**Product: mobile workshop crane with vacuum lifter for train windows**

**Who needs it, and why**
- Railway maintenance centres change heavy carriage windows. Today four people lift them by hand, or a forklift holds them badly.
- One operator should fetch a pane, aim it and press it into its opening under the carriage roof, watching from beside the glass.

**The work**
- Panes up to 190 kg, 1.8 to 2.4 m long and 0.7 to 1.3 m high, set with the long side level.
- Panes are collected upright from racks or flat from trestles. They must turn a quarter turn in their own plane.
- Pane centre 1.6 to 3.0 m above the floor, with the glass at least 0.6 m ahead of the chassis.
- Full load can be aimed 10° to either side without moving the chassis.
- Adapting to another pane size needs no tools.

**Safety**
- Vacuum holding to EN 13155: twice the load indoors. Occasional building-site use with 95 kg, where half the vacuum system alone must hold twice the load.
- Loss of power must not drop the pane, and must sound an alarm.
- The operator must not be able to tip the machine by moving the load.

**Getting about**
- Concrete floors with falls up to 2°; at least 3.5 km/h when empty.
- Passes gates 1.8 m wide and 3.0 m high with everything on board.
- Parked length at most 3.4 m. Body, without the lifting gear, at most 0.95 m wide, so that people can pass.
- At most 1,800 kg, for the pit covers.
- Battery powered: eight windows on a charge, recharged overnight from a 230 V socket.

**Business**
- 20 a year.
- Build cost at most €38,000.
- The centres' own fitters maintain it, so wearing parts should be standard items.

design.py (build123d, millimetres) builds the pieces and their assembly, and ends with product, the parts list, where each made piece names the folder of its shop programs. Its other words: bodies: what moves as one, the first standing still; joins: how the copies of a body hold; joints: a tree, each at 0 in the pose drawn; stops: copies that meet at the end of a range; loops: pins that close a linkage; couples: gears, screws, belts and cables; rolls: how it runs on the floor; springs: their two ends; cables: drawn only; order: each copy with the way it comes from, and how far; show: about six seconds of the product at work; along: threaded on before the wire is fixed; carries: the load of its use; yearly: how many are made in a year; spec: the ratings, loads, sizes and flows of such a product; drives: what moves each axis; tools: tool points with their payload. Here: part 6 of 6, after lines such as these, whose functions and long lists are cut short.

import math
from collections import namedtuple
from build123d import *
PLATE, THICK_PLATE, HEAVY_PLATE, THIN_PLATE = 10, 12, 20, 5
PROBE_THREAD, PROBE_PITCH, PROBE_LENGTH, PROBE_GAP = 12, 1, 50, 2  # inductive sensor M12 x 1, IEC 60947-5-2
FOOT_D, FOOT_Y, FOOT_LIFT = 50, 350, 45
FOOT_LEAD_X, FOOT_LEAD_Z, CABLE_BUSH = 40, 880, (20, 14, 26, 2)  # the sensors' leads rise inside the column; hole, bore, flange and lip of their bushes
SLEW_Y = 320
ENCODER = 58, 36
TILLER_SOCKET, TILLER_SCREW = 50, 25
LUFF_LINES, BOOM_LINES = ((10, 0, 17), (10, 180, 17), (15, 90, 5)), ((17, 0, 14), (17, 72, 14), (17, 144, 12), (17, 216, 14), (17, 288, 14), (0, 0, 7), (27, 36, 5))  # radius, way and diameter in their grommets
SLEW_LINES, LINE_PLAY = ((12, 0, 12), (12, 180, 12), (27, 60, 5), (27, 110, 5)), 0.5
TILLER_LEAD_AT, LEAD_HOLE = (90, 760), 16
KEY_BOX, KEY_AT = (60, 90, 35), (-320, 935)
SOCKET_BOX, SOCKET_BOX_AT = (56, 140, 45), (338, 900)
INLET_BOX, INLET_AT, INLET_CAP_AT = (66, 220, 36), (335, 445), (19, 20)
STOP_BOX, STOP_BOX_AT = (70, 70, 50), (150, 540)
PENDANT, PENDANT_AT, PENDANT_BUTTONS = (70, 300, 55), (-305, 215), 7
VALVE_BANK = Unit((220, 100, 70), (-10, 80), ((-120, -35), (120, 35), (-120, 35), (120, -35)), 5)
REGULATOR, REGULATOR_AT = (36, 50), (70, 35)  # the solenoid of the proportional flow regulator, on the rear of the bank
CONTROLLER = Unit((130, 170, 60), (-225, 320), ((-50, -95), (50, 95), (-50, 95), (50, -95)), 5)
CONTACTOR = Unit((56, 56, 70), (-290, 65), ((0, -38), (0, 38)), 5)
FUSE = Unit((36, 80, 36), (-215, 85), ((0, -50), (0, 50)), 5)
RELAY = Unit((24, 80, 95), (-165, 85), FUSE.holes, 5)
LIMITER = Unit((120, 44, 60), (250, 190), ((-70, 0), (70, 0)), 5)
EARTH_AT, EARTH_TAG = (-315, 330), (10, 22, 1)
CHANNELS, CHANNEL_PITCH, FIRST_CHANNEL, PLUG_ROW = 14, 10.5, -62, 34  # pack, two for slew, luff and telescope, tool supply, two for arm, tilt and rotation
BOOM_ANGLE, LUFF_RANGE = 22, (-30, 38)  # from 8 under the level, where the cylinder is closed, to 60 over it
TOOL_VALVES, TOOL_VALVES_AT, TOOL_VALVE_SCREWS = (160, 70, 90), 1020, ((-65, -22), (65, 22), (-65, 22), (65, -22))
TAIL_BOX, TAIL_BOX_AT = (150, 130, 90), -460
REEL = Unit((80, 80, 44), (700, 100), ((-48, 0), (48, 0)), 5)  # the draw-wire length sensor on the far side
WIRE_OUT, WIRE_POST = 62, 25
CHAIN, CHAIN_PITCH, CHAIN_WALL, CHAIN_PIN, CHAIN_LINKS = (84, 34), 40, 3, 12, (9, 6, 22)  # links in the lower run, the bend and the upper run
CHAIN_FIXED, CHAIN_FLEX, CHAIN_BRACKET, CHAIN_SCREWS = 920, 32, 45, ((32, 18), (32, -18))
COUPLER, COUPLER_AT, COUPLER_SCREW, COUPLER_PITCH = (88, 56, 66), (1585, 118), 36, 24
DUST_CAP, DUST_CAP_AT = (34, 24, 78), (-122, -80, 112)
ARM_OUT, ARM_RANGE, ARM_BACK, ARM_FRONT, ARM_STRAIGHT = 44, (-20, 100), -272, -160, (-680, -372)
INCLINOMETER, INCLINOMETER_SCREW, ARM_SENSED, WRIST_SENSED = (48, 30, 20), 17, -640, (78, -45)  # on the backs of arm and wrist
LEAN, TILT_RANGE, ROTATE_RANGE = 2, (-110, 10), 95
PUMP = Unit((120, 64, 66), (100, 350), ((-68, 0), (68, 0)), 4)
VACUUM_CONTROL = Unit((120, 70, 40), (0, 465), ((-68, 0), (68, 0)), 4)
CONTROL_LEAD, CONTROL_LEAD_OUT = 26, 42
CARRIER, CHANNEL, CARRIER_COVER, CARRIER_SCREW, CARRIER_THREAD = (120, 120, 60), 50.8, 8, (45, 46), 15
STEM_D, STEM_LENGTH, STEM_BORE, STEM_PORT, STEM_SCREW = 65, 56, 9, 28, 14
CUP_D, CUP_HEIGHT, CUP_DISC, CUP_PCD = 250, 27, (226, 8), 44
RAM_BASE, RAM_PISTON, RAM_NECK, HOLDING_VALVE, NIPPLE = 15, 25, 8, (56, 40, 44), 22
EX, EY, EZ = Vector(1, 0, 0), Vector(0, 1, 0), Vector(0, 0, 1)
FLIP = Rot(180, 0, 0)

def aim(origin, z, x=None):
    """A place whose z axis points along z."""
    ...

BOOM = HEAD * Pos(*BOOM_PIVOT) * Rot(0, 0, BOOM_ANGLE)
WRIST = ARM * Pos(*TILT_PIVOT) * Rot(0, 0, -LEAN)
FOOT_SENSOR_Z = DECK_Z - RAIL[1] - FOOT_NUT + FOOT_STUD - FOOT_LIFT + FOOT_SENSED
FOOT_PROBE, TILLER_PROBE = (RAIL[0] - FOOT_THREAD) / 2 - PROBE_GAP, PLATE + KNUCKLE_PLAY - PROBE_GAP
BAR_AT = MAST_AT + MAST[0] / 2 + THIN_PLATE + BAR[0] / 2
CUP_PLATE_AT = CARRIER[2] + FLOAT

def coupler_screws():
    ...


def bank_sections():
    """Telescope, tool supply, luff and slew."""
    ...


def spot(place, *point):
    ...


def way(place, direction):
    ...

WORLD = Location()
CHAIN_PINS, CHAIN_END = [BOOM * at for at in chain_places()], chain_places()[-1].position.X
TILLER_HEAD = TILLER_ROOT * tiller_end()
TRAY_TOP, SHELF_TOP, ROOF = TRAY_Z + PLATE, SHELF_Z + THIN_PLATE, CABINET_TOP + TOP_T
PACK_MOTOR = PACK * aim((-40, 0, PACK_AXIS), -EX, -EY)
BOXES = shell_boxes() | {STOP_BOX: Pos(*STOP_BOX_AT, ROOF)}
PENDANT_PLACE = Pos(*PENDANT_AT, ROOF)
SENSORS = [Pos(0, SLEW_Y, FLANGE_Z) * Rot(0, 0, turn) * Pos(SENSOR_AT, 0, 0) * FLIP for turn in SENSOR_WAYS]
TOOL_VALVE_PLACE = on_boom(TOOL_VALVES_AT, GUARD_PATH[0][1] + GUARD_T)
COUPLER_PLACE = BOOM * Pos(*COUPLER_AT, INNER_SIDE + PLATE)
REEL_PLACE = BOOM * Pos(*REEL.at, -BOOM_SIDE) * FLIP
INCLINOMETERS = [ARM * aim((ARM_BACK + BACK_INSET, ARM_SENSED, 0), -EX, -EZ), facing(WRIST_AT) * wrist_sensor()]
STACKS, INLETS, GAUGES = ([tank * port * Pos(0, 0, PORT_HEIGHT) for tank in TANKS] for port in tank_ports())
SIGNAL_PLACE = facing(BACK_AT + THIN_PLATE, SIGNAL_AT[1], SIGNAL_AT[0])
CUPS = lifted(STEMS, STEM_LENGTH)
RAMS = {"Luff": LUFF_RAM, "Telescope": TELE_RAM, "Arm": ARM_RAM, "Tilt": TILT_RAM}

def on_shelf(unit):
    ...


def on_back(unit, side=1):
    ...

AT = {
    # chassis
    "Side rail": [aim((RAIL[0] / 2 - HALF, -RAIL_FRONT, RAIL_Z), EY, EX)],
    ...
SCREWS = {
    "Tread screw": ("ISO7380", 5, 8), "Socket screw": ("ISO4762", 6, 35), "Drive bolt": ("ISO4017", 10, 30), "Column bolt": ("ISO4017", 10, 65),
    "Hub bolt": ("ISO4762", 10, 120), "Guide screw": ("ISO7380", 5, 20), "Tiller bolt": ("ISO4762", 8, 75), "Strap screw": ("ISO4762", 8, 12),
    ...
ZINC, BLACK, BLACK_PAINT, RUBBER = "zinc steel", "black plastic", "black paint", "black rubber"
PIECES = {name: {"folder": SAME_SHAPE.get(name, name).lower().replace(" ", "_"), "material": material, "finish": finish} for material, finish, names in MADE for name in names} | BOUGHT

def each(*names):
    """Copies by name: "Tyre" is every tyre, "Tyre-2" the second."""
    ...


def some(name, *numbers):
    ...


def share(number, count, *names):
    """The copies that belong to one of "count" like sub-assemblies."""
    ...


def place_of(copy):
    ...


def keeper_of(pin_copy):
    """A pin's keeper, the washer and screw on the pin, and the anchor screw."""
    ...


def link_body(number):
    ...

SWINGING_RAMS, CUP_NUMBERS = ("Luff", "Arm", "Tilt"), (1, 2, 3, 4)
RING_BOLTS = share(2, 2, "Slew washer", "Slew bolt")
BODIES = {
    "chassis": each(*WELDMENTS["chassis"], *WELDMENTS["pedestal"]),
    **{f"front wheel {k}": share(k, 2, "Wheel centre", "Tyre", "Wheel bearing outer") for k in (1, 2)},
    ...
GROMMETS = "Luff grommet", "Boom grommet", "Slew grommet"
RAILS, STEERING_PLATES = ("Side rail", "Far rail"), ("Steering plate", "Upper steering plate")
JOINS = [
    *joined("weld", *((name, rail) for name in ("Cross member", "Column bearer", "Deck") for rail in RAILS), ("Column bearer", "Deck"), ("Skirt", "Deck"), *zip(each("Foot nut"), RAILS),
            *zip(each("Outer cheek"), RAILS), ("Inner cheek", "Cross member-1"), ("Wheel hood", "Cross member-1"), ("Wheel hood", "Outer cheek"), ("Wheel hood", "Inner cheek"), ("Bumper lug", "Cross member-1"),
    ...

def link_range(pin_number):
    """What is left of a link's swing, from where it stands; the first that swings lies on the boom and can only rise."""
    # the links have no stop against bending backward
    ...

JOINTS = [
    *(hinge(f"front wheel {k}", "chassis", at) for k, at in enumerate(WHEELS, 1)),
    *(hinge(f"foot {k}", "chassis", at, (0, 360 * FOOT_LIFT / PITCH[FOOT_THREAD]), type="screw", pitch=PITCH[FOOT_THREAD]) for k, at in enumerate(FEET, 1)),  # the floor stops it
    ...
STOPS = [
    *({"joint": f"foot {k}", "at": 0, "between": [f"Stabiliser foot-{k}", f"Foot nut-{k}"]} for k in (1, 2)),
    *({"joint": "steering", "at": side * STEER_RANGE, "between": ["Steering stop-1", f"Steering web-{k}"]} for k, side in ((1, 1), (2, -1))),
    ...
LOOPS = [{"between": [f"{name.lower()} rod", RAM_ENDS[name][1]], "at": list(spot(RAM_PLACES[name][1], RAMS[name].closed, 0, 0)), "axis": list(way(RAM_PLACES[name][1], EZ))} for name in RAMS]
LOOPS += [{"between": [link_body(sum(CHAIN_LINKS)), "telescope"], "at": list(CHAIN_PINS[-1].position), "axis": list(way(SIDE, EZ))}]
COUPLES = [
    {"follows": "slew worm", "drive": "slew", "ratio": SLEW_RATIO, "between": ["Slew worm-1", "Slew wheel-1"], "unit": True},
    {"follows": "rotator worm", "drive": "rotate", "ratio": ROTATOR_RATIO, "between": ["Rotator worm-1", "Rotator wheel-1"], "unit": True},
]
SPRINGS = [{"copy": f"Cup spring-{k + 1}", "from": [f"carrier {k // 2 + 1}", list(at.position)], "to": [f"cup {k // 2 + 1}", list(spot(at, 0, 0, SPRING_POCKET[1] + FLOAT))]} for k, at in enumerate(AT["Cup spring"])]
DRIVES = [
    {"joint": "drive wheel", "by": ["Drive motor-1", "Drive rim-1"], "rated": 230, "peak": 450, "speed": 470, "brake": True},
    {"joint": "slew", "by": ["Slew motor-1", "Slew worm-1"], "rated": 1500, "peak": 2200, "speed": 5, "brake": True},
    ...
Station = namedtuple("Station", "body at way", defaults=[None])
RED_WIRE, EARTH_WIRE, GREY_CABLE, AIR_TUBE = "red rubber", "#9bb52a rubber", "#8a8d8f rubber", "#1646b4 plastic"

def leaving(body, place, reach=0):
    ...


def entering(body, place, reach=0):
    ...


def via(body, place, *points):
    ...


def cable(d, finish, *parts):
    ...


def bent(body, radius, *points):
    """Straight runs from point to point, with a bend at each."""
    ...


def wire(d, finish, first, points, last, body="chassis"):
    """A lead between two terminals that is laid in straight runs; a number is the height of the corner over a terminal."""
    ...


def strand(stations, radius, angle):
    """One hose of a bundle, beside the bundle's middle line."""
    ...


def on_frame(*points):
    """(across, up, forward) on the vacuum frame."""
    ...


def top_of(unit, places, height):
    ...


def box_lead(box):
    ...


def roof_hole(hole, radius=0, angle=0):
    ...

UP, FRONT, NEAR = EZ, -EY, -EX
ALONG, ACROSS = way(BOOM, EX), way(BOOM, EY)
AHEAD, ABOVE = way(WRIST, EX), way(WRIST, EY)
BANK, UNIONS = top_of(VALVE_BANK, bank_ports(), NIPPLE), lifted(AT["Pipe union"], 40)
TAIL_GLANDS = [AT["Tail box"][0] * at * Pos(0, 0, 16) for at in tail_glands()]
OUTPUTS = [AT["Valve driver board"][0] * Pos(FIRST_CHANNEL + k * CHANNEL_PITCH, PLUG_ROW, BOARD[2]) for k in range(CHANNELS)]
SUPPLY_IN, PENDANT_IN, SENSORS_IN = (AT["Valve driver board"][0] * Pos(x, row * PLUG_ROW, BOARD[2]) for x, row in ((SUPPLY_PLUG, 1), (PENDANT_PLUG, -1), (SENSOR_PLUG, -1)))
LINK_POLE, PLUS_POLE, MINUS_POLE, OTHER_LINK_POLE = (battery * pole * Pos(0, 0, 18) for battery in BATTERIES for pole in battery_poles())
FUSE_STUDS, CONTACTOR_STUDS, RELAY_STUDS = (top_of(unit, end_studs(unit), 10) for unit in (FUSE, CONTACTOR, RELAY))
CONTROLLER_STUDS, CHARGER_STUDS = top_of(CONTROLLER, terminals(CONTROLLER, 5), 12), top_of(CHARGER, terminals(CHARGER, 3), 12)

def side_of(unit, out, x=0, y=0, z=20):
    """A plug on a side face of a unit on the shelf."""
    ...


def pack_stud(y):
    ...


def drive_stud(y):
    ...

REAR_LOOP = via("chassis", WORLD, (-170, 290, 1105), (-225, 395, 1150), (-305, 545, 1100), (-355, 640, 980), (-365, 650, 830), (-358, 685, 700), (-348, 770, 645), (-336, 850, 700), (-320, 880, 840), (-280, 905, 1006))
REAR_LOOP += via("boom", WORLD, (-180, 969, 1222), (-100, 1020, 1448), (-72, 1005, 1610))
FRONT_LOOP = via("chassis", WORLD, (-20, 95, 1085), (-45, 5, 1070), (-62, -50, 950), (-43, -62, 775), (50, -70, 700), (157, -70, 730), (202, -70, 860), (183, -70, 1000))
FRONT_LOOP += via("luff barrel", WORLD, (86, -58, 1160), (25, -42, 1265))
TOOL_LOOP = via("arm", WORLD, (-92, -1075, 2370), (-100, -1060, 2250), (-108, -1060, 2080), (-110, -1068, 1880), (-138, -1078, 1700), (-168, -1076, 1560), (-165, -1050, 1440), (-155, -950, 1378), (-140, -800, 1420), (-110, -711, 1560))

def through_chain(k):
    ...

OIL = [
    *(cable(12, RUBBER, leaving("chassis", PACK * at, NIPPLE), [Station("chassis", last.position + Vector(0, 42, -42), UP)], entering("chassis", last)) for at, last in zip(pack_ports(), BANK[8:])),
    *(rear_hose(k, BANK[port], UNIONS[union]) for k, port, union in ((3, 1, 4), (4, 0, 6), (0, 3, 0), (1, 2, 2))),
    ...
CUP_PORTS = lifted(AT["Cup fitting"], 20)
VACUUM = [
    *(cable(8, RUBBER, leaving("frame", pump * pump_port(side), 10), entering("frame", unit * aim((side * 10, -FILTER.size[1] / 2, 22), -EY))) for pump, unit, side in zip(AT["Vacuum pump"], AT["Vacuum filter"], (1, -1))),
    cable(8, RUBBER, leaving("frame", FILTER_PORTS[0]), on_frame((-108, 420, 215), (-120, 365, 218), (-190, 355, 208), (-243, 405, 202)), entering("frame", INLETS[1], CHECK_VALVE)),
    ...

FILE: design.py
# Supply rails, all 24 V from the two batteries in series, each with its fuse in the fuse box:
#   power, 250 A: main contactor; from there the traction controller (150 A) and the pack's starting contactor (120 A); 35 mm2 cable, back to the minus pole
#   control, 15 A: key switch, safety relay; the relay holds the main contactor and feeds the valve driver board; the two stop buttons lie in series, and either drops it
#   vacuum, 7.5 A: to the tail box by a cable of its own, not through key or relay, so that the cups hold after a stop; it has its own switch on the signal box,
#     whose standby battery sounds the alarm if the rail fails
#   charge, 30 A: from the charger, which takes 230 V from the fused inlet; the inlet's earth has its own screw on the shelf
# Drivers and inputs:
#   drive motor and its brake: traction controller; throttle, belly switch and tiller sensor: its inputs, by the tiller's cable; with the tiller down or up, the brake is on
#   seven solenoids of the valve bank, and the pack's contactor: valve driver board, one MOSFET each, 1.3 A
#   six solenoids of the tool valves: the same board, by the boom's cable and the tail box
#   flow regulator: moment limiter, 1.3 A; it ramps each move in and out in 0.5 s, and sets the flow from the speed dial and the cylinder's lever
#   two slew limit switches: the board's inputs; each is fed by its button and has its own 0 V
#   pendant: through the moment limiter to the board's inputs; grip and release by the vacuum cable; release needs both its buttons, and the limiter's signal that the pane is set down
#   two foot sensors, two luff pressure sensors and the slew encoder: moment limiter, each by its own lead; a foot counts as down only while both outputs of its sensor agree
#   boom inclinometer (in the tail box), length sensor, arm and wrist inclinometers, rotator encoder: the limiter's bus, by the boom's cable, the chain and the multi-coupler
# The limiter works out reach, mass and moment, and blocks each move that leads further out of its chart, which keeps 1.33 against tipping and allows a slope of 3 degrees:
#   always: 190 kg on the cups and 11.5 kN m about the slew axis, the crane's own boom included
#   on wheels: that moment to 10 degrees of slew, falling to 5.5 kN m at 20 degrees, and no further
#   with both feet down: 4.0 kN m sideways (the crane tips at 5.6), which is 8.0 kN m at 30 degrees, 5.6 at 45 and 4.0 at 90
#   travel, by its lead to the traction controller: 0.3 m/s unless the frame is parked; none with a foot down or beyond 10 degrees of slew
#   it also ends rotation 2 degrees before its stops, luffing down when the leg or the pane is set down, and the arm's fold before it meets buffer, boom or guard
CONTROL_LEADS = [on_back(VACUUM_CONTROL) * Pos(side * CONTROL_LEAD_OUT, up, 0) * FLIP for side in (1, -1) for up in (5, -6)]
SOLENOID_PLUGS = [at * aim((8, 16, 21), EY) for at in AT["Release solenoid"]]
COUPLER_PLUGS = [COUPLER_PLACE * aim((-38, side * COUPLER[1] / 2, 22), EY * side) for side in (1, -1)]
BOOM_LEAD = OUTPUTS[-1] * Pos(-2.5 * CHANNEL_PITCH, 0, 75)  # where the leads of the tool valves gather
LIMITER_PLUGS = top_of(LIMITER, [Pos(x, 0, LIMITER.size[2]) for x in range(-45, 46, 22)], 0)
REGULATOR_PLUG = on_shelf(VALVE_BANK) * aim((REGULATOR_AT[0] + REGULATOR[0] / 2, VALVE_BANK.size[1] / 2 + 35, REGULATOR_AT[1]), EX)
PRESSURE_WAY, BOOM_WAY, ENCODER_WAY = (roof_hole(hole, *lines[2][:2]) for hole, lines in enumerate((LUFF_LINES, BOOM_LINES, SLEW_LINES)))
BUS_PLUGS = [[at * aim((end * INCLINOMETER[0] / 2, 0, INCLINOMETER[2] / 2), EX * end) for end in (-1, 1)] for at in INCLINOMETERS]
POWER = [
    wire(10, RUBBER, LINK_POLE, [830, 830], OTHER_LINK_POLE),
    wire(10, RED_WIRE, PLUS_POLE, [920, (-320, 430, 920), (-320, 200, 920), 920], FUSE_STUDS[1]),
    wire(10, RED_WIRE, FUSE_STUDS[0], [915, 915], CONTACTOR_STUDS[0]),
    wire(10, RED_WIRE, CONTACTOR_STUDS[1], [940, 940], CONTROLLER_STUDS[0]),
    wire(10, RED_WIRE, CONTACTOR_STUDS[1], [912, (-300, 165, 912), (-300, 165, 780), (-300, 128, 724)], pack_stud(-8)),
    wire(10, RUBBER, MINUS_POLE, [905, (140, 470, 905), (-200, 470, 905), 905], CONTROLLER_STUDS[4]),
    wire(10, RUBBER, CONTROLLER_STUDS[4], [903, (-275, 165, 903), (-285, 165, 770), (-285, 106, 724)], pack_stud(14)),
    *(cable(10, RUBBER, leaving("chassis", first), bent("chassis", 35, first.position, (first.position.X, first.position.Y, 960), (first.position.X, 620, 960), (first.position.X, 620, 600)),
            via("steering", Pos(0, 24 * k, 0), (-175, 648, 470), (-130, 648, 350)), entering("steering", drive_stud(12 - 24 * k))) for k, first in enumerate(CONTROLLER_STUDS[2:4])),
    wire(6, RED_WIRE, CHARGER_STUDS[0], [988, (100, 205, 988), (-255, 107, 988), (-255, 107, 815)], side_of(FUSE, NEAR, y=22)),
    wire(6, RUBBER, CHARGER_STUDS[1], [925, 925], MINUS_POLE),
    wire(8, GREY_CABLE, box_lead(INLET_BOX), [(-320, 335, 540), (-320, 480, 600), (-320, 480, 988), (268, 480, 988), 988], CHARGER_STUDS[2]),
    wire(3, EARTH_WIRE, box_lead(INLET_BOX) * Pos(0, 6.5, 0), [(-335, 335, 533.5), (-335, 480, 600), (EARTH_AT[0], 465, SHELF_TOP + 2.5)], AT["Earth tag"][0] * aim((0, EARTH_TAG[1], 2.5), EY)),
]
SIGNALS = [
    wire(5, GREY_CABLE, side_of(FUSE, NEAR), [(-252, 85, 815), (-252, 85, 935), (-320, 85, 935)], box_lead(KEY_BOX) * Pos(3, 0, 0)),
    wire(5, GREY_CABLE, box_lead(KEY_BOX) * Pos(-3, 0, 0), [(-323, 21, 935), (-165, 21, 935), 935], RELAY_STUDS[0]),
    wire(5, GREY_CABLE, side_of(RELAY, FRONT, z=55), [(-165, 18, 850), (-290, 18, 850)], side_of(CONTACTOR, FRONT, z=55)),
    wire(5, GREY_CABLE, box_lead(STOP_BOX) * Pos(-3, 0, 0), [970, (120, 200, 970), (-165, 200, 970), 970], RELAY_STUDS[1]),
    wire(5, GREY_CABLE, box_lead(SOCKET_BOX) * Pos(6, -3, 0), [(344, 30, 903), (344, 90, 970), (344, 480, 970), 970], box_lead(STOP_BOX) * Pos(3, 0, 0)),
    wire(5, GREY_CABLE, box_lead(SOCKET_BOX) * Pos(0, -6.5, 0), [(338, 30, 906.5), (338, 30, 980), (-252, 30, 980), (-252, 66, 940), (-252, 66, 815)], side_of(FUSE, NEAR, y=-19)),
    wire(5, GREY_CABLE, box_lead(KEY_BOX) * Pos(0, -6, 0), [(-320, 28, 941), (-270, 24, 968), (249, 24, 968), 968], LIMITER_PLUGS[2]),
    wire(5, GREY_CABLE, BOOM_LEAD * FLIP, [SHELF_TOP + 45], side_of(LIMITER, FRONT, x=BOOM_LEAD.position.X - LIMITER.at[0], z=45)),
    cable(5, RUBBER, leaving("chassis", LIMITER_PLUGS[0]), bent("chassis", 20, LIMITER_PLUGS[0].position, LIMITER_PLUGS[0].position + UP * 105, PRESSURE_WAY - UP * 50, PRESSURE_WAY + UP * 50),
          strand([Station("chassis", roof_hole(0), UP), *FRONT_LOOP], *LUFF_LINES[2][:2]), entering("luff barrel", AT["Luff valve"][0] * aim((-HOLDING_VALVE[0] / 2, -15, 0), -EX))),
    cable(5, RUBBER, leaving("chassis", LIMITER_PLUGS[1]), bent("chassis", 20, LIMITER_PLUGS[1].position, LIMITER_PLUGS[1].position + UP * 120, ENCODER_WAY - UP * 35, ENCODER_WAY + UP * 50),
          via("chassis", WORLD, (150, 350, 1110), (90, 435, 1190), (-70, 470, 1280)), entering("chassis", AT["Slew encoder"][0] * aim((0, ENCODER[0] / 2, ENCODER[1] / 2), EY))),
    wire(7, GREY_CABLE, side_of(RELAY, EY, z=75), [(-165, 215, 870), (120, 215, 870), 870], SUPPLY_IN),
    wire(5, GREY_CABLE, side_of(RELAY, EY, z=25), [(-165, 205, 820), (-225, 205, 820)], side_of(CONTROLLER, FRONT, z=25)),
    *(wire(5, GREY_CABLE, OUTPUTS[1 + k], [level, (OUTPUTS[1 + k].position.X, 18, level), (x, 18, level), (x, 18, level - 50)], on_shelf(VALVE_BANK) * aim((x - VALVE_BANK.at[0], -45, level - 50 - SHELF_TOP), -EY))
      for k, x, level in ((k, VALVE_BANK.at[0] + bank_sections()[(3, 2, 0, 1)[k // 2]] + 12 - 24 * (k % 2), 928 + 4 * k) for k in range(7))),
    *(cable(5, GREY_CABLE, leaving("chassis", at), entering("chassis", BOOM_LEAD * FLIP)) for at in OUTPUTS[8:]),
    wire(5, GREY_CABLE, OUTPUTS[0], [925, (130, 185, 925), (25, 195, 850), (25, 195, 770), (-195, 195, 770), (-195, 120, 770)], PACK_MOTOR * aim((0, 102, 140), EY)),
    wire(10, GREY_CABLE, box_lead(SOCKET_BOX) * Pos(0, 3, 0), [(338, 70, 897), 897], LIMITER_PLUGS[4]),
    wire(10, GREY_CABLE, LIMITER_PLUGS[3], [910, 910], PENDANT_IN),
    cable(11, GREY_CABLE, leaving("chassis", PENDANT_PLACE * aim((0, -PENDANT[1] / 2, PENDANT[2] / 2), -EY), 50),
          via("chassis", WORLD, (-255, -40, 1030), (-170, -70, 995), (-108, -92, 895), (-112, -90, 785), (-192, -65, 740), (-250, -50, 803), (-205, -38, 880), (-125, -22, 885), (-90, -18, 760), (-80, -18, 520),
              (-50, -22, 360), (45, -25, 275), (240, -25, 360), (330, -22, 580)), entering("chassis", BOXES[SOCKET_BOX] * aim((0, -SOCKET_BOX[1] / 2, 25), -EY))),
    cable(7, RUBBER, leaving("chassis", side_of(CONTROLLER, EY, 30, z=35)), bent("chassis", 25, (-195, 405, 830), (-195, 570, 830), (90, 590, 900), (*TILLER_LEAD_AT, 900), (*TILLER_LEAD_AT, ROOF)),
          [Station("chassis", Vector(*TILLER_LEAD_AT, ROOF + 15), UP)], via("steering", WORLD, (110, 800, 1100)), via("tiller", WORLD, (70, 890, 1095), (27, 1000, 1075), (26, 1160, 1080), (28, 1260, 1115)),
          entering("tiller", TILLER_HEAD * aim((-25, 0, -TILLER_SOCKET), -EZ))),
    cable(4, RUBBER, leaving("steering", AT["Tiller sensor"][0], PROBE_LENGTH - TILLER_PROBE), via("steering", WORLD, (105, 825, 1120)), via("tiller", WORLD, (70, 890, 1108), (32, 1000, 1090), (26, 1160, 1092), (26, 1255, 1124)),
          entering("tiller", TILLER_HEAD * aim((-23, -11, -TILLER_SOCKET), -EZ))),
    *(wire(4, RUBBER, at * Pos(0, 0, PROBE_LENGTH - FOOT_PROBE), [(side * 150, FOOT_Y, FOOT_SENSOR_Z), (x, SLEW_Y, FOOT_SENSOR_Z), (x, SLEW_Y, FOOT_LEAD_Z), (x, y, FOOT_LEAD_Z), (160, y, FOOT_LEAD_Z), (160, y, SHELF_TOP + 20)],
           side_of(LIMITER, NEAR, y=y - LIMITER.at[1])) for at, side in zip(AT["Foot sensor"], (-1, 1)) for x, y in [(FOOT_LEAD_X + 3 * side, LIMITER.at[1] + 3 * side)]),
    wire(5, GREY_CABLE, side_of(LIMITER, NEAR, y=14, z=45), [(-195, LIMITER.at[1] + 14, SHELF_TOP + 45)], side_of(CONTROLLER, FRONT, x=30, z=45)),
    cable(5, GREY_CABLE, leaving("chassis", side_of(LIMITER, NEAR, y=-14, z=35)), entering("chassis", REGULATOR_PLUG)),
    cable(5, RUBBER, leaving("boom", AT["Tail box"][0] * aim((TAIL_BOX[0] / 2, 25, 45), EX)), via("boom", BOOM, (-200, 182, -45), (100, 150, -56), (450, 140, -58)), entering("boom", REEL_PLACE * aim((-REEL.size[0] / 2, -25, 22), -EX))),
    cable(1, "steel", leaving("boom", BOOM * aim((REEL.at[0] + REEL.size[0] / 2, COUPLER_AT[1], -WIRE_OUT), EX)), entering("telescope", BOOM * aim((*coupler_screws()[1], -WIRE_OUT), -EX), 5)),  # the length sensor's wire
    # the sensor bus lies between the four hoses in the arm's sleeve, whose hanging loop gives it slack for the arm's whole swing
    cable(5, RUBBER, leaving("telescope", COUPLER_PLACE * aim((-40, -COUPLER[1] / 2, 30), -EY)), via("arm", WORLD, (-70, -1055, 2410)), strand(TOOL_LOOP, 0, 0)[1:],
          via("arm", WORLD, (-75, -725, 1680), (-80, -810, 1780)), entering("arm", BUS_PLUGS[0][0])),
    cable(5, RUBBER, leaving("arm", BUS_PLUGS[0][1]), via("arm", WORLD, (75, -850, 1770), (88, -890, 1680), (102, -965, 1585)), via("wrist", WORLD, (95, -1018, 1592)), entering("wrist", BUS_PLUGS[1][1])),
    cable(5, RUBBER, leaving("wrist", BUS_PLUGS[1][0]), via("wrist", WORLD, (95, -1048, 1450)), entering("wrist", AT["Rotator encoder"][0] * aim((0, ENCODER[0] / 2, ENCODER[1] / 2), EY))),
    cable(6, RUBBER, leaving("chassis", side_of(CONTROLLER, EY, -30, z=35)), bent("chassis", 25, (-255, 405, 830), (-255, 455, 830), (-215, 560, 830), (-215, 640, 800), (-215, 640, 600)), via("steering", WORLD, (-205, 690, 450), (-182, 662, 280)),
          entering("steering", AT["Drive brake"][0] * aim((0, 55, 18), EY))),
    *(cable(5, RUBBER, leaving("chassis", at, 60), via("chassis", WORLD, (side * 195, 420, 1295), (side * 205, 465, 1325), (side * 165, 450, 1362), (side * 112, 395, 1340), (side * 108, 330, 1200), (side * 120, 290, 1080)),
            bent("chassis", 20, hole + UP * 50, hole - UP * 25, *path, SENSORS_IN.position + Vector(3 * side, 0, 176), SENSORS_IN.position + EX * 3 * side), entering("chassis", SENSORS_IN * Pos(3 * side, 0, 0)))
      for at, side, hole, path in zip(SENSORS, (-1, 1), (roof_hole(1, *BOOM_LINES[6][:2]), roof_hole(2, *SLEW_LINES[3][:2])), ([(-120, 215, 985), (130, 185, 985)], []))),
    cable(12, RUBBER, leaving("chassis", BOOM_LEAD), bent("chassis", 42, BOOM_LEAD.position, BOOM_LEAD.position + UP * 45, (130, 205, 925), (-80, 205, 925), BOOM_WAY - UP * 85, BOOM_WAY + UP * 50),
          strand([Station("chassis", roof_hole(1) + UP * 15, UP), *REAR_LOOP], *BOOM_LINES[2][:2]), via("boom", BOOM, (-640, 130, 45)), entering("boom", TAIL_GLANDS[1])),
    cable(7, RUBBER, leaving("chassis", side_of(FUSE, EY)), bent("chassis", 25, side_of(FUSE, EY).position, (-215, 190, 815), (-150, 215, 860), roof_hole(1) - UP * 90, roof_hole(1) + UP * 50), REAR_LOOP,
          via("boom", BOOM, (-630, 160, 20)), entering("boom", AT["Tail box"][0] * aim((-TAIL_BOX[0] / 2, -15, 25), -EX))),
    cable(10, RUBBER, leaving("boom", TAIL_GLANDS[0]), via("boom", BOOM, (-200, 172, 45), (150, 170, 48), (450, 156, 62), (760, 150, 66), (880, 175, 90), (965, 150, 125), (985, 40, 120)), entering("boom", TOOL_VALVE_PLACE * aim((-25, -TOOL_VALVES[1] / 2, 45), -EY))),
    cable(8, RUBBER, leaving("boom", AT["Tail box"][0] * aim((TAIL_BOX[0] / 2, 45, 25), EX)), via("boom", BOOM, (-200, 168, -45), (100, 162, -50), (500, 162, -52), (790, 162, -52), (880, 163, -58), (970, 172, -92), (1020, 180, -62)), through_chain(0),
          via("telescope", BOOM, (CHAIN_END + 82, 222, 2), (CHAIN_END + 106, 200, 50)), entering("telescope", COUPLER_PLUGS[0])),
    cable(8, RUBBER, leaving("telescope", COUPLER_PLUGS[1]), via("arm", WORLD, (-63, -1072, 2430), (-64, -990, 2290), (-66, -868, 2054), (-112, -822, 1912), (-145, -787, 1720), (-170, -793, 1485), (-180, -833, 1305), (-190, -1001, 1239)),
          on_frame((-160, -275, 135), (-90, -200, 200), (-42, -110, 208), (-36, 10, 208), (-36, 130, 208), (-40, 330, 212), (-42, 425, 210)), entering("frame", CONTROL_LEADS[1])),
    cable(5, RUBBER, leaving("frame", CONTROL_LEADS[0]), on_frame((-50, 435, 225), (-48, 250, 218), (-45, 130, 218), (-45, -130, 218), (-110, -235, 235), (-220, -220, 255)), entering("frame", SOLENOID_PLUGS[0])),
    cable(5, RUBBER, leaving("frame", CONTROL_LEADS[3]), on_frame((50, 430, 205), (130, 350, 225), (225, 355, 268)), entering("frame", SOLENOID_PLUGS[1])),
    cable(10, GREY_CABLE, leaving("frame", CONTROL_LEADS[2]), on_frame((45, 425, 222), (48, 130, 217), (48, 0, 217), (50, -130, 217), (90, -220, 190), (130, -330, 150), (150, -480, 150), (215, -610, 160), (205, -705, 160), (130, -710, 160), (50, -660, 160),
                                                                     (-30, -640, 155), (-80, -500, 135), (-92, -375, 128)), entering("frame", SIGNAL_PLACE * FLIP)),
    *(cable(5, RUBBER, leaving("frame", on_back(VACUUM_CONTROL) * aim((side * 55, -VACUUM_CONTROL.size[1] / 2, 28), -EY)), entering("frame", pump * aim((-side * 24, PUMP.size[1] / 2 - 4, PUMP.size[1] / 2), EY)))
      for pump, side in zip(AT["Vacuum pump"], (1, -1))),
    cable(2, GREY_CABLE, leaving("telescope", CHAIN_PINS[-1] * Pos(25, 0, CHAIN[0] / 2 - CHAIN_WALL)), via("telescope", WORLD, (-112, -975, 2555)), entering("dust cap", AT["Dust cap"][0], DUST_CAP[2] - 12)),
]
SLEEVES = [cable(52, RUBBER, REAR_LOOP[7:]), cable(42, RUBBER, FRONT_LOOP[1:]), cable(38, RUBBER, TOOL_LOOP[1:])]  # woven, over the three bundles
CABLES = OIL + VACUUM + POWER + SIGNALS + SLEEVES


# ---------------------------------------------------------------- order of assembly
def start(*names):
    return [{"put": each(*names)}]


def put(names, *moves):
    """Pieces that don't touch, or one bought unit; the moves lead from their place outward."""
    copies = each(*([names] if isinstance(names, str) else names))
    if len(moves) > 1:
        return [{"put": copies, "path": [list(move) for move in moves]}]
    return [{"put": copies, "from": list(moves[0].normalized()), "travel": round(moves[0].length)}]


def singly(names, *moves):
    return [step for copy in each(*names) for step in put(copy, *moves)]


def fit(names, *moves):
    """As put, with the moves given in each copy's own place; those that lie alike go in together."""
    steps = []
    for name in [names] if isinstance(names, str) else names:
        alike = {}
        for copy in each(name):
            turned = tuple(tuple(round(part, 3) for part in way(place_of(copy), move)) for move in moves)
            alike.setdefault(turned, []).append(copy)
        steps += [step for turned, copies in alike.items() for step in put(copies, *map(Vector, turned))]
    return steps


def screw_in(*names):
    """Screws, nuts and studs come along their own axis."""
    return [step for name in names for step in fit(name, EZ * (SCREWS.get(name.rsplit("-", 1)[0], (0, 0, 25))[2] + 5))]


def group(name, steps, *moves):
    return [{"group": name, "steps": sum(steps, [])}] + put(f"@{name}", *moves)


def pin_in(*names):
    steps = []
    for pin_copy in each(*names):
        keeper, *fasteners = keeper_of(pin_copy)
        steps += fit(pin_copy, EZ * 260) + fit(keeper, EZ * 90) + screw_in(*fasteners)
    return steps


def ram(name):
    return f"{name} barrel", f"{name} rod", f"{name} valve"


def front_wheel(k):
    near, far = share(k, 2, "Wheel bearing outer", "Wheel bearing inner")[::2], share(k, 2, "Wheel bearing outer", "Wheel bearing inner")[1::2]
    return group(f"front wheel {k}", [start(*share(k, 2, "Wheel centre", "Tyre")), put(near, NEAR * 30), put(f"Bearing spacer-{k}", NEAR * -200), put(far, NEAR * -30), fit(share(k, 2, "Wheel spacer"), EZ * 20)], UP * -320)


def cup(k):
    stem = group(f"cup {k}", [start(f"Cup plate-{k}"), put(share(k, 4, "Guide pin"), AHEAD * 110), put(f"Cup stem-{k}", AHEAD * 20), screw_in(*share(k, 4, "Stem screw", "Cup fitting")), put(f"Stem seal-{k}", AHEAD * 10),
                              put(share(k, 4, "Cup disc", "Cup seal"), AHEAD * 40), screw_in(*share(k, 4, "Cup screw"))], AHEAD * 120)
    carrier = group(f"carrier {k}", [start(f"Carrier-{k}"), put(share(k, 4, "Guide bush")[:2], AHEAD * -30), put(share(k, 4, "Guide bush")[2:], AHEAD * 30)], AHEAD * 100)
    return [*carrier, *put(f"Gib-{k}", AHEAD * -60), *put(f"Carrier cover-{k}", AHEAD * -30), *screw_in(*share(k, 4, "Carrier screw")), *fit(f"Clamping lever-{k}", EZ * 50), *put(share(k, 4, "Cup spring"), AHEAD * 50), *stem,
            *screw_in(*share(k, 4, "Guide washer", "Guide pin screw"))]


INTO_BAY = FRONT * 300, UP * 120, FRONT * 1200  # over the wheel hoods, then in under the ledges
ORDER = [
    # the chassis is welded
    start("Side rail"), put(("Cross member", "Column bearer"), NEAR * -100), put("Far rail", NEAR * -100), put("Deck", UP * 50), put("Skirt", UP * -120), put("Foot nut", UP * -60),
    put("Inner cheek", FRONT * 100), put("Wheel hood", FRONT * 400), put("Outer cheek-1", NEAR * 50), put("Outer cheek-2", NEAR * -50), put("Bumper lug", UP * 150), put("Lug bridge", UP * 50),
    put("Column", UP * 50), group("pedestal", [start("Column cap"), singly(("Pedestal", "Pedestal flange"), UP * 50)], UP * 50), put(STEERING_PLATES, FRONT * -300), put("Steering web-1", NEAR * 50), put("Steering web-2", NEAR * -50),
    put("Cabinet post", UP * 50), put("Rear post", UP * 50), put("Shelf ledge", FRONT * 500),
    # wheels and steering
    front_wheel(1), front_wheel(2), pin_in("Axle"), put("Stabiliser foot", UP * -110), screw_in("Foot sensor"), fit("Cable bush", EZ * 20), put("Tread plate", UP * 20), screw_in("Tread screw"),
    put("Steering collar", UP * -520), put("Collar bolt", UP * 120),
    put(("Steering cup-2", "Steering cone-2"), UP * 60), put(("Steering cup-1", "Steering cone-1"), UP * -60), put("Steering seal", UP * -40),
    group("drive wheel", [start("Steering shaft"), put("Steering flange", UP * -30), put("Steering stop", UP * 30), put(("Drive case", "Drive motor", "Drive brake", "Drive rim", "Drive tyre"), UP * -50), screw_in("Drive bolt")], UP * -620),
    put("Steering nut", UP * 110), put("Steering column", UP * 100), screw_in("Column bolt", "Column nut-1", "Column nut-2"),
    # ballast, power pack and shelf; the batteries slide in from the rear
    singly(("Ballast plate",), *INTO_BAY), group("tray", [start("Tray"), put(("Battery stop", "Strap catch"), UP * 20)], *INTO_BAY), put("Tie rod", UP * 400), screw_in("Tie nut"),
    put("Pack mount", UP * 20), put(("Pack block", "Pack motor", "Pack tank"), FRONT * 1200), put("Pack screw", UP * 320),
    group("shelf", [start("Shelf"), put(("Valve bank", "Traction controller", "Charger", "Main contactor", "Main fuse", "Safety relay", "Moment limiter", "Earth tag"), UP * 50), screw_in("Unit screw", "Earth screw", "Board standoff"),
                    put("Valve driver board", UP * 30), screw_in("Board screw")], FRONT * 1400), screw_in("Shelf screw"),
    *(group(f"battery {k}", [start(f"Battery-{k}"), put(f"Battery strap-{k}", UP * 270)], FRONT * -800) for k in (1, 2)), screw_in("Strap screw"),
    # cabinet and tiller
    put("Cabinet shell", *INTO_BAY), put("Rear hood", FRONT * -700), screw_in("Panel screw"), put("Front top", FRONT * 1400), put("Rear top", UP * 80, FRONT * -700), screw_in("Top screw"), put((*GROMMETS, "Lead grommet"), UP * 20),
    fit(("Box nut", "Roof nut", "Hatch nut"), EZ * 15), fit(("Service door", "Roof hatch"), EZ * 20), screw_in("Thumb screw"),

    put("Column guide", UP * 100), screw_in("Guide screw"), fit(("Key switch", "Pendant socket"), EZ * 30), put(("Charging inlet", "Inlet cap"), NEAR * 30), put(("Hand pump", "Hand pump knob"), NEAR * 30),
    put(("Stop station", "Stop button"), UP * 30), screw_in("Box screw"),
    group("fork", [start("Tiller hub"), put("Tiller cheek", FRONT * -50), put("Tiller stop", FRONT * -50)], UP * 80), screw_in("Hub bolt", "Column nut-3", "Tiller sensor"),
    group("tiller", [start("Tiller knuckle"), put("Tiller", FRONT * -50), put(("Tiller head", "Belly button"), way(TILLER_HEAD, EZ) * 70), screw_in("Tiller bolt", "Tiller nut")], FRONT * -150), pin_in("Tiller pin"),
    # slewing drive and head
    put(("Slew housing", "Slew drum", "Slew wheel", "Slew worm", "Slew motor", "Slew encoder"), UP * 50), fit("Dowel-1", EZ * 50), screw_in(*share(1, 2, "Slew washer", "Slew bolt")), put("Slew sensor", UP * -70), screw_in("Sensor screw"),
    group("head", [start("Turret plate"), put("Head web", UP * 50), put("Head plate", UP * 320), fit(("Pivot boss", "Foot boss", "Hose peg"), EZ * 90)], UP * 320), fit("Dowel-2", EZ * 50), screw_in(*RING_BOLTS),
    # outer boom and its cylinder
    group("boom", [start("Outer boom"), put("Tail cap", ALONG * -20), put("Boom lug-1", NEAR * 30), put("Boom lug-2", NEAR * -30), put("Boom bush tube", NEAR * 130), fit("Luff boss", EZ * 60), put("Mouth ring", ALONG * 30),
                   put("Doubler-1", NEAR * 30), put("Doubler-2", NEAR * -30), put("Telescope lug", NEAR * 30), fit("Boom bush", EZ * 40), screw_in("Grease nipple-1"),
                   group("long pipes", [start("Long pipe"), singly(some("Pipe clamp", 4, 3, 2, 1), ALONG * -1300), fit(some("Pipe union", 1, 2, 3, 4), EZ * 30)], NEAR * 60),
                   group("short pipes", [start("Short pipe"), singly(some("Pipe clamp", 6, 5), ALONG * -450), fit(some("Pipe union", 5, 6, 7, 8), EZ * 30)], NEAR * 60), screw_in("Clamp screw")], UP * 400),
    pin_in("Head pin-2"), put(ram("Luff"), FRONT * 400), pin_in("Head pin-1", "Luff pin"),
    # inner boom, telescope cylinder, valves, pipes and chain
    group("inner boom", [start("Inner boom"), put("Nose cap", ALONG * 20), put("Tip cheek-1", NEAR * 30), put("Tip cheek-2", NEAR * -30), put("Tip bush tube", NEAR * 110), put("Arm rod lug", ACROSS * -50),
                         put("Chain shoe", ACROSS * 30), put("Telescope rod lug", NEAR * 30), fit(("Arm bush-1", "Arm bush-2", "Tail shim", "Tail pad"), EZ * 30), screw_in("Grease nipple-2", "Wire post")], ALONG * 1400),
    fit(("Mouth shim", "Mouth pad"), EZ * 105, EY * 100), fit(("Pad washer", "Pad screw"), EZ * 25, EY * 100),
    put("Saddle base", NEAR * 40), put(ram("Telescope"), NEAR * 100), pin_in("Eye pin-1", "Eye pin-2"), put("Saddle cap", NEAR * 40), screw_in("Saddle screw"),
    group("guard", [start("Guard floor"), put("Guard side-1", NEAR * 30), put("Guard side-2", NEAR * -30), put("Rest post", ACROSS * -30), put("Rest buffer", ACROSS * -30), put("Tool valves", ACROSS * 180), screw_in("Tool valve screw")], ACROSS * -200),
    screw_in("Guard screw"),
    put("Tail box", ACROSS * 50), put("Fixed chain end", ACROSS * 50), put("Moving chain end", ACROSS * 50), put("Length sensor", NEAR * -30), screw_in("Boom top screw", "Shoe screw", "Reel screw"),
    [{"put": [link], "in_place": "opened"} for link in each("Chain link")], put("Multi coupler", NEAR * 50), screw_in("Coupler screw"),
    # arm and wrist
    group("arm", [start("Arm back"), put("Arm plate-1", NEAR * 30), put("Arm plate-2", NEAR * -30), put("Arm boss", FRONT * 100), put("Tilt lug", FRONT * -50), put("Striker", UP * 50),
                  fit("Inclinometer-1", EZ * 30), screw_in(*share(1, 2, "Inclinometer screw"))], UP * -300), pin_in("Arm pin-1"),
    put(ram("Arm"), FRONT * 90, UP * -100, FRONT * 400), pin_in("Arm pin-2", "Arm rod pin"),
    group("wrist", [start("Wrist plate"), put("Wrist lug", AHEAD * -30), put("Wrist bush tube", NEAR * 100), fit(("Arm bush-3", "Arm bush-4"), EZ * 30), screw_in("Grease nipple-3"),
                    put(("Rotator housing", "Rotator drum", "Rotator wheel", "Rotator worm", "Rotator motor", "Rotator encoder"), AHEAD * 50), screw_in("Dowel-3", "Wrist bolt", "Rotator stop"),
                    fit("Inclinometer-2", EZ * 30), screw_in(*share(2, 2, "Inclinometer screw"))], AHEAD * 200), pin_in("Arm pin-3"),
    put(ram("Tilt"), FRONT * -300), pin_in("Tilt foot pin", "Eye pin-3"),
    # bumper, vacuum frame and pendant
    group("bumper", [start("Bumper band"), put("Bumper beam", FRONT * -50), put(("Rear strut", "Front strut"), UP * 80), put("Socket nut", UP * 20), put("Socket", UP * 30), screw_in("Socket washer", "Socket screw")], FRONT * 600), pin_in("Bumper pin"),
    group("frame", [start("Spine"), put("Adaptor", AHEAD * -30), put("Hub plate", AHEAD * 30), put("Vacuum tank-1", ABOVE * -30), put("Vacuum tank-2", ABOVE * 30),
                    put(("Tank cap-1", "Tank cap-4"), NEAR * -20), put(("Tank cap-2", "Tank cap-3"), NEAR * 20), fit("Tank port", EZ * 20),
                    put(("Pump plate", "Gusset"), AHEAD * -30), singly(("Mast pad", "Mast", "Bar seat", "Bar sleeve", "Lower bar"), AHEAD * 30), put("Upper bar", NEAR * 450), fit("Bar cap", EZ * 20),
                    put("Mast plug", ABOVE * 30), group("leg", [start("Leg"), put("Leg spacer", NEAR * 60), put("Leg plug", ABOVE * -30)], ABOVE * -260), fit("Leg screw", EZ * 65),
                    put(("Vacuum pump", "Vacuum filter", "Vacuum control"), AHEAD * -50), screw_in("Pump screw", "Cover standoff"), put("Pump cover", AHEAD * -100), screw_in("Cover screw"),
                    screw_in("Stack union"), *(put(share(k, 2, "Valve stack", "Release solenoid"), way(STACKS[k - 1], EZ) * 30) for k in (1, 2)), screw_in("Check valve", "Vacuum gauge"), put(("Signal box", "Beacon"), AHEAD * 60), screw_in("Signal screw"),
                    *(cup(k) for k in CUP_NUMBERS)], AHEAD * 8, ABOVE * 40, AHEAD * 300), screw_in("Dowel-4", "Adaptor bolt"),
    put(("Pendant", "Pendant band", "Pendant button", "Pendant dial", "Pendant stop"), UP * 100), put("Dust cap", NEAR * 60),
]


def telescoped(links):
    """The boom runs out so far that this many links of the chain roll from its lower run into its upper run."""
    (lower, bend, _), turn = CHAIN_LINKS, link_range(CHAIN_LINKS[0])[0] + CHAIN_FLEX
    lifting = {link_body(k): -turn * (k > lower - links) for k in range(2, lower + 1)}
    return {"telescope": 2 * CHAIN_PITCH * links} | lifting | {link_body(lower + bend + 1 - k): turn * (k < links) for k in range(3)}


SHOW = [
    {"move": {"luff": 5, "arm": -5, "tiller": 20}, "seconds": 0.7},
    {"move": {"drive wheel": -170, "luff": 10, "arm": 15, "tilt": -25, **telescoped(3)}, "seconds": 1.4},
    {"move": {"slew": 20, "rotate": 90, "steering": 25}, "seconds": 1.4},
    {"move": {"arm": 45, "tilt": -100, "luff": 0}, "seconds": 1.2},
    {"move": {"slew": 0, "rotate": 0, "steering": 0, "luff": 10, "arm": 15, "tilt": -25, **telescoped(0)}, "seconds": 1.4},
    {"move": {"luff": 5, "arm": -5, "tilt": 0, "drive wheel": 0}, "seconds": 0.8},
    {"move": {"luff": 0, "arm": 0, "tiller": 0}, "seconds": 0.6},
]

OIL_BAR, VACUUM_BAR = 180, 0.6
PAYLOAD = 190  # kg: an upright pane on four cups, with a safety factor of 2; for indoor use; on a building site, where each circuit alone must hold twice the load, 95 are asked for
PARKING_LOAD = 6400  # N on the socket at most: boom, frame and pane, and the luff cylinder's pull at its 6 MPa relief
FLOWS = [
    {"of": "oil", "bar": OIL_BAR, "in": list(spot(UNIONS[0], 0, 0, -2)), "out": list(spot(UNIONS[1], 0, 0, -2)), "bore": 7},
    {"of": "air", "bar": VACUUM_BAR, "in": list(spot(CUPS[0], 0, 0, CUP_DISC[1])), "out": list(spot(CUP_PORTS[0], 0, 0, -2)), "bore": 4},
]
WORK = [
    {"drive": f"{name.lower()} rod", "by": "fluid", "out": drive["joint"], "travel": high - low, "newtons": 1000 * drive["rated"], "rated": round(OIL_BAR * math.pi * RAMS[name].bore ** 2 / 40)}
    for name, (low, high) in zip(SWINGING_RAMS, (LUFF_RANGE, ARM_RANGE, TILT_RANGE)) for drive in DRIVES if drive["joint"] == name.lower()
]
product = {
    "name": "Battery mini crane with hydraulic arm and four-cup vacuum frame",
    "yearly": 20,
    "pieces": PIECES,
    "bodies": BODIES,
    "joins": JOINS,
    "joints": JOINTS,
    "stops": STOPS,
    "loops": LOOPS,
    "couples": COUPLES,
    "springs": SPRINGS,
    "rolls": {"along": list(FRONT), "wheels": [*([f"front wheel {k}", *share(k, 2, "Tyre")] for k in (1, 2)), ["drive wheel", "Drive tyre-1"]], "driven_by": "drive wheel"},
    "drives": DRIVES,
    "tools": [{"on": "Mast-1", "at": list(spot(WRIST, BAR_AT - CHANNEL / 2 + CUP_PLATE_AT + PLATE + STEM_LENGTH + CUP_HEIGHT, 0, 0)), "payload_kg": PAYLOAD}],
    "cables": CABLES,
    "order": sum(ORDER, []),
    "show": SHOW,
    "carries": [{"on": each("Cup disc"), "newtons": round(PAYLOAD * 9.81)}],
    "spec": {
        "grams": 1580000,
        "volts": 24,
        "watts": 4000,
        "loads": [{"on": "Socket-1", "newtons": PARKING_LOAD, "way": list(-UP)}],
        "flows": FLOWS,
        "work": WORK,
    },
}
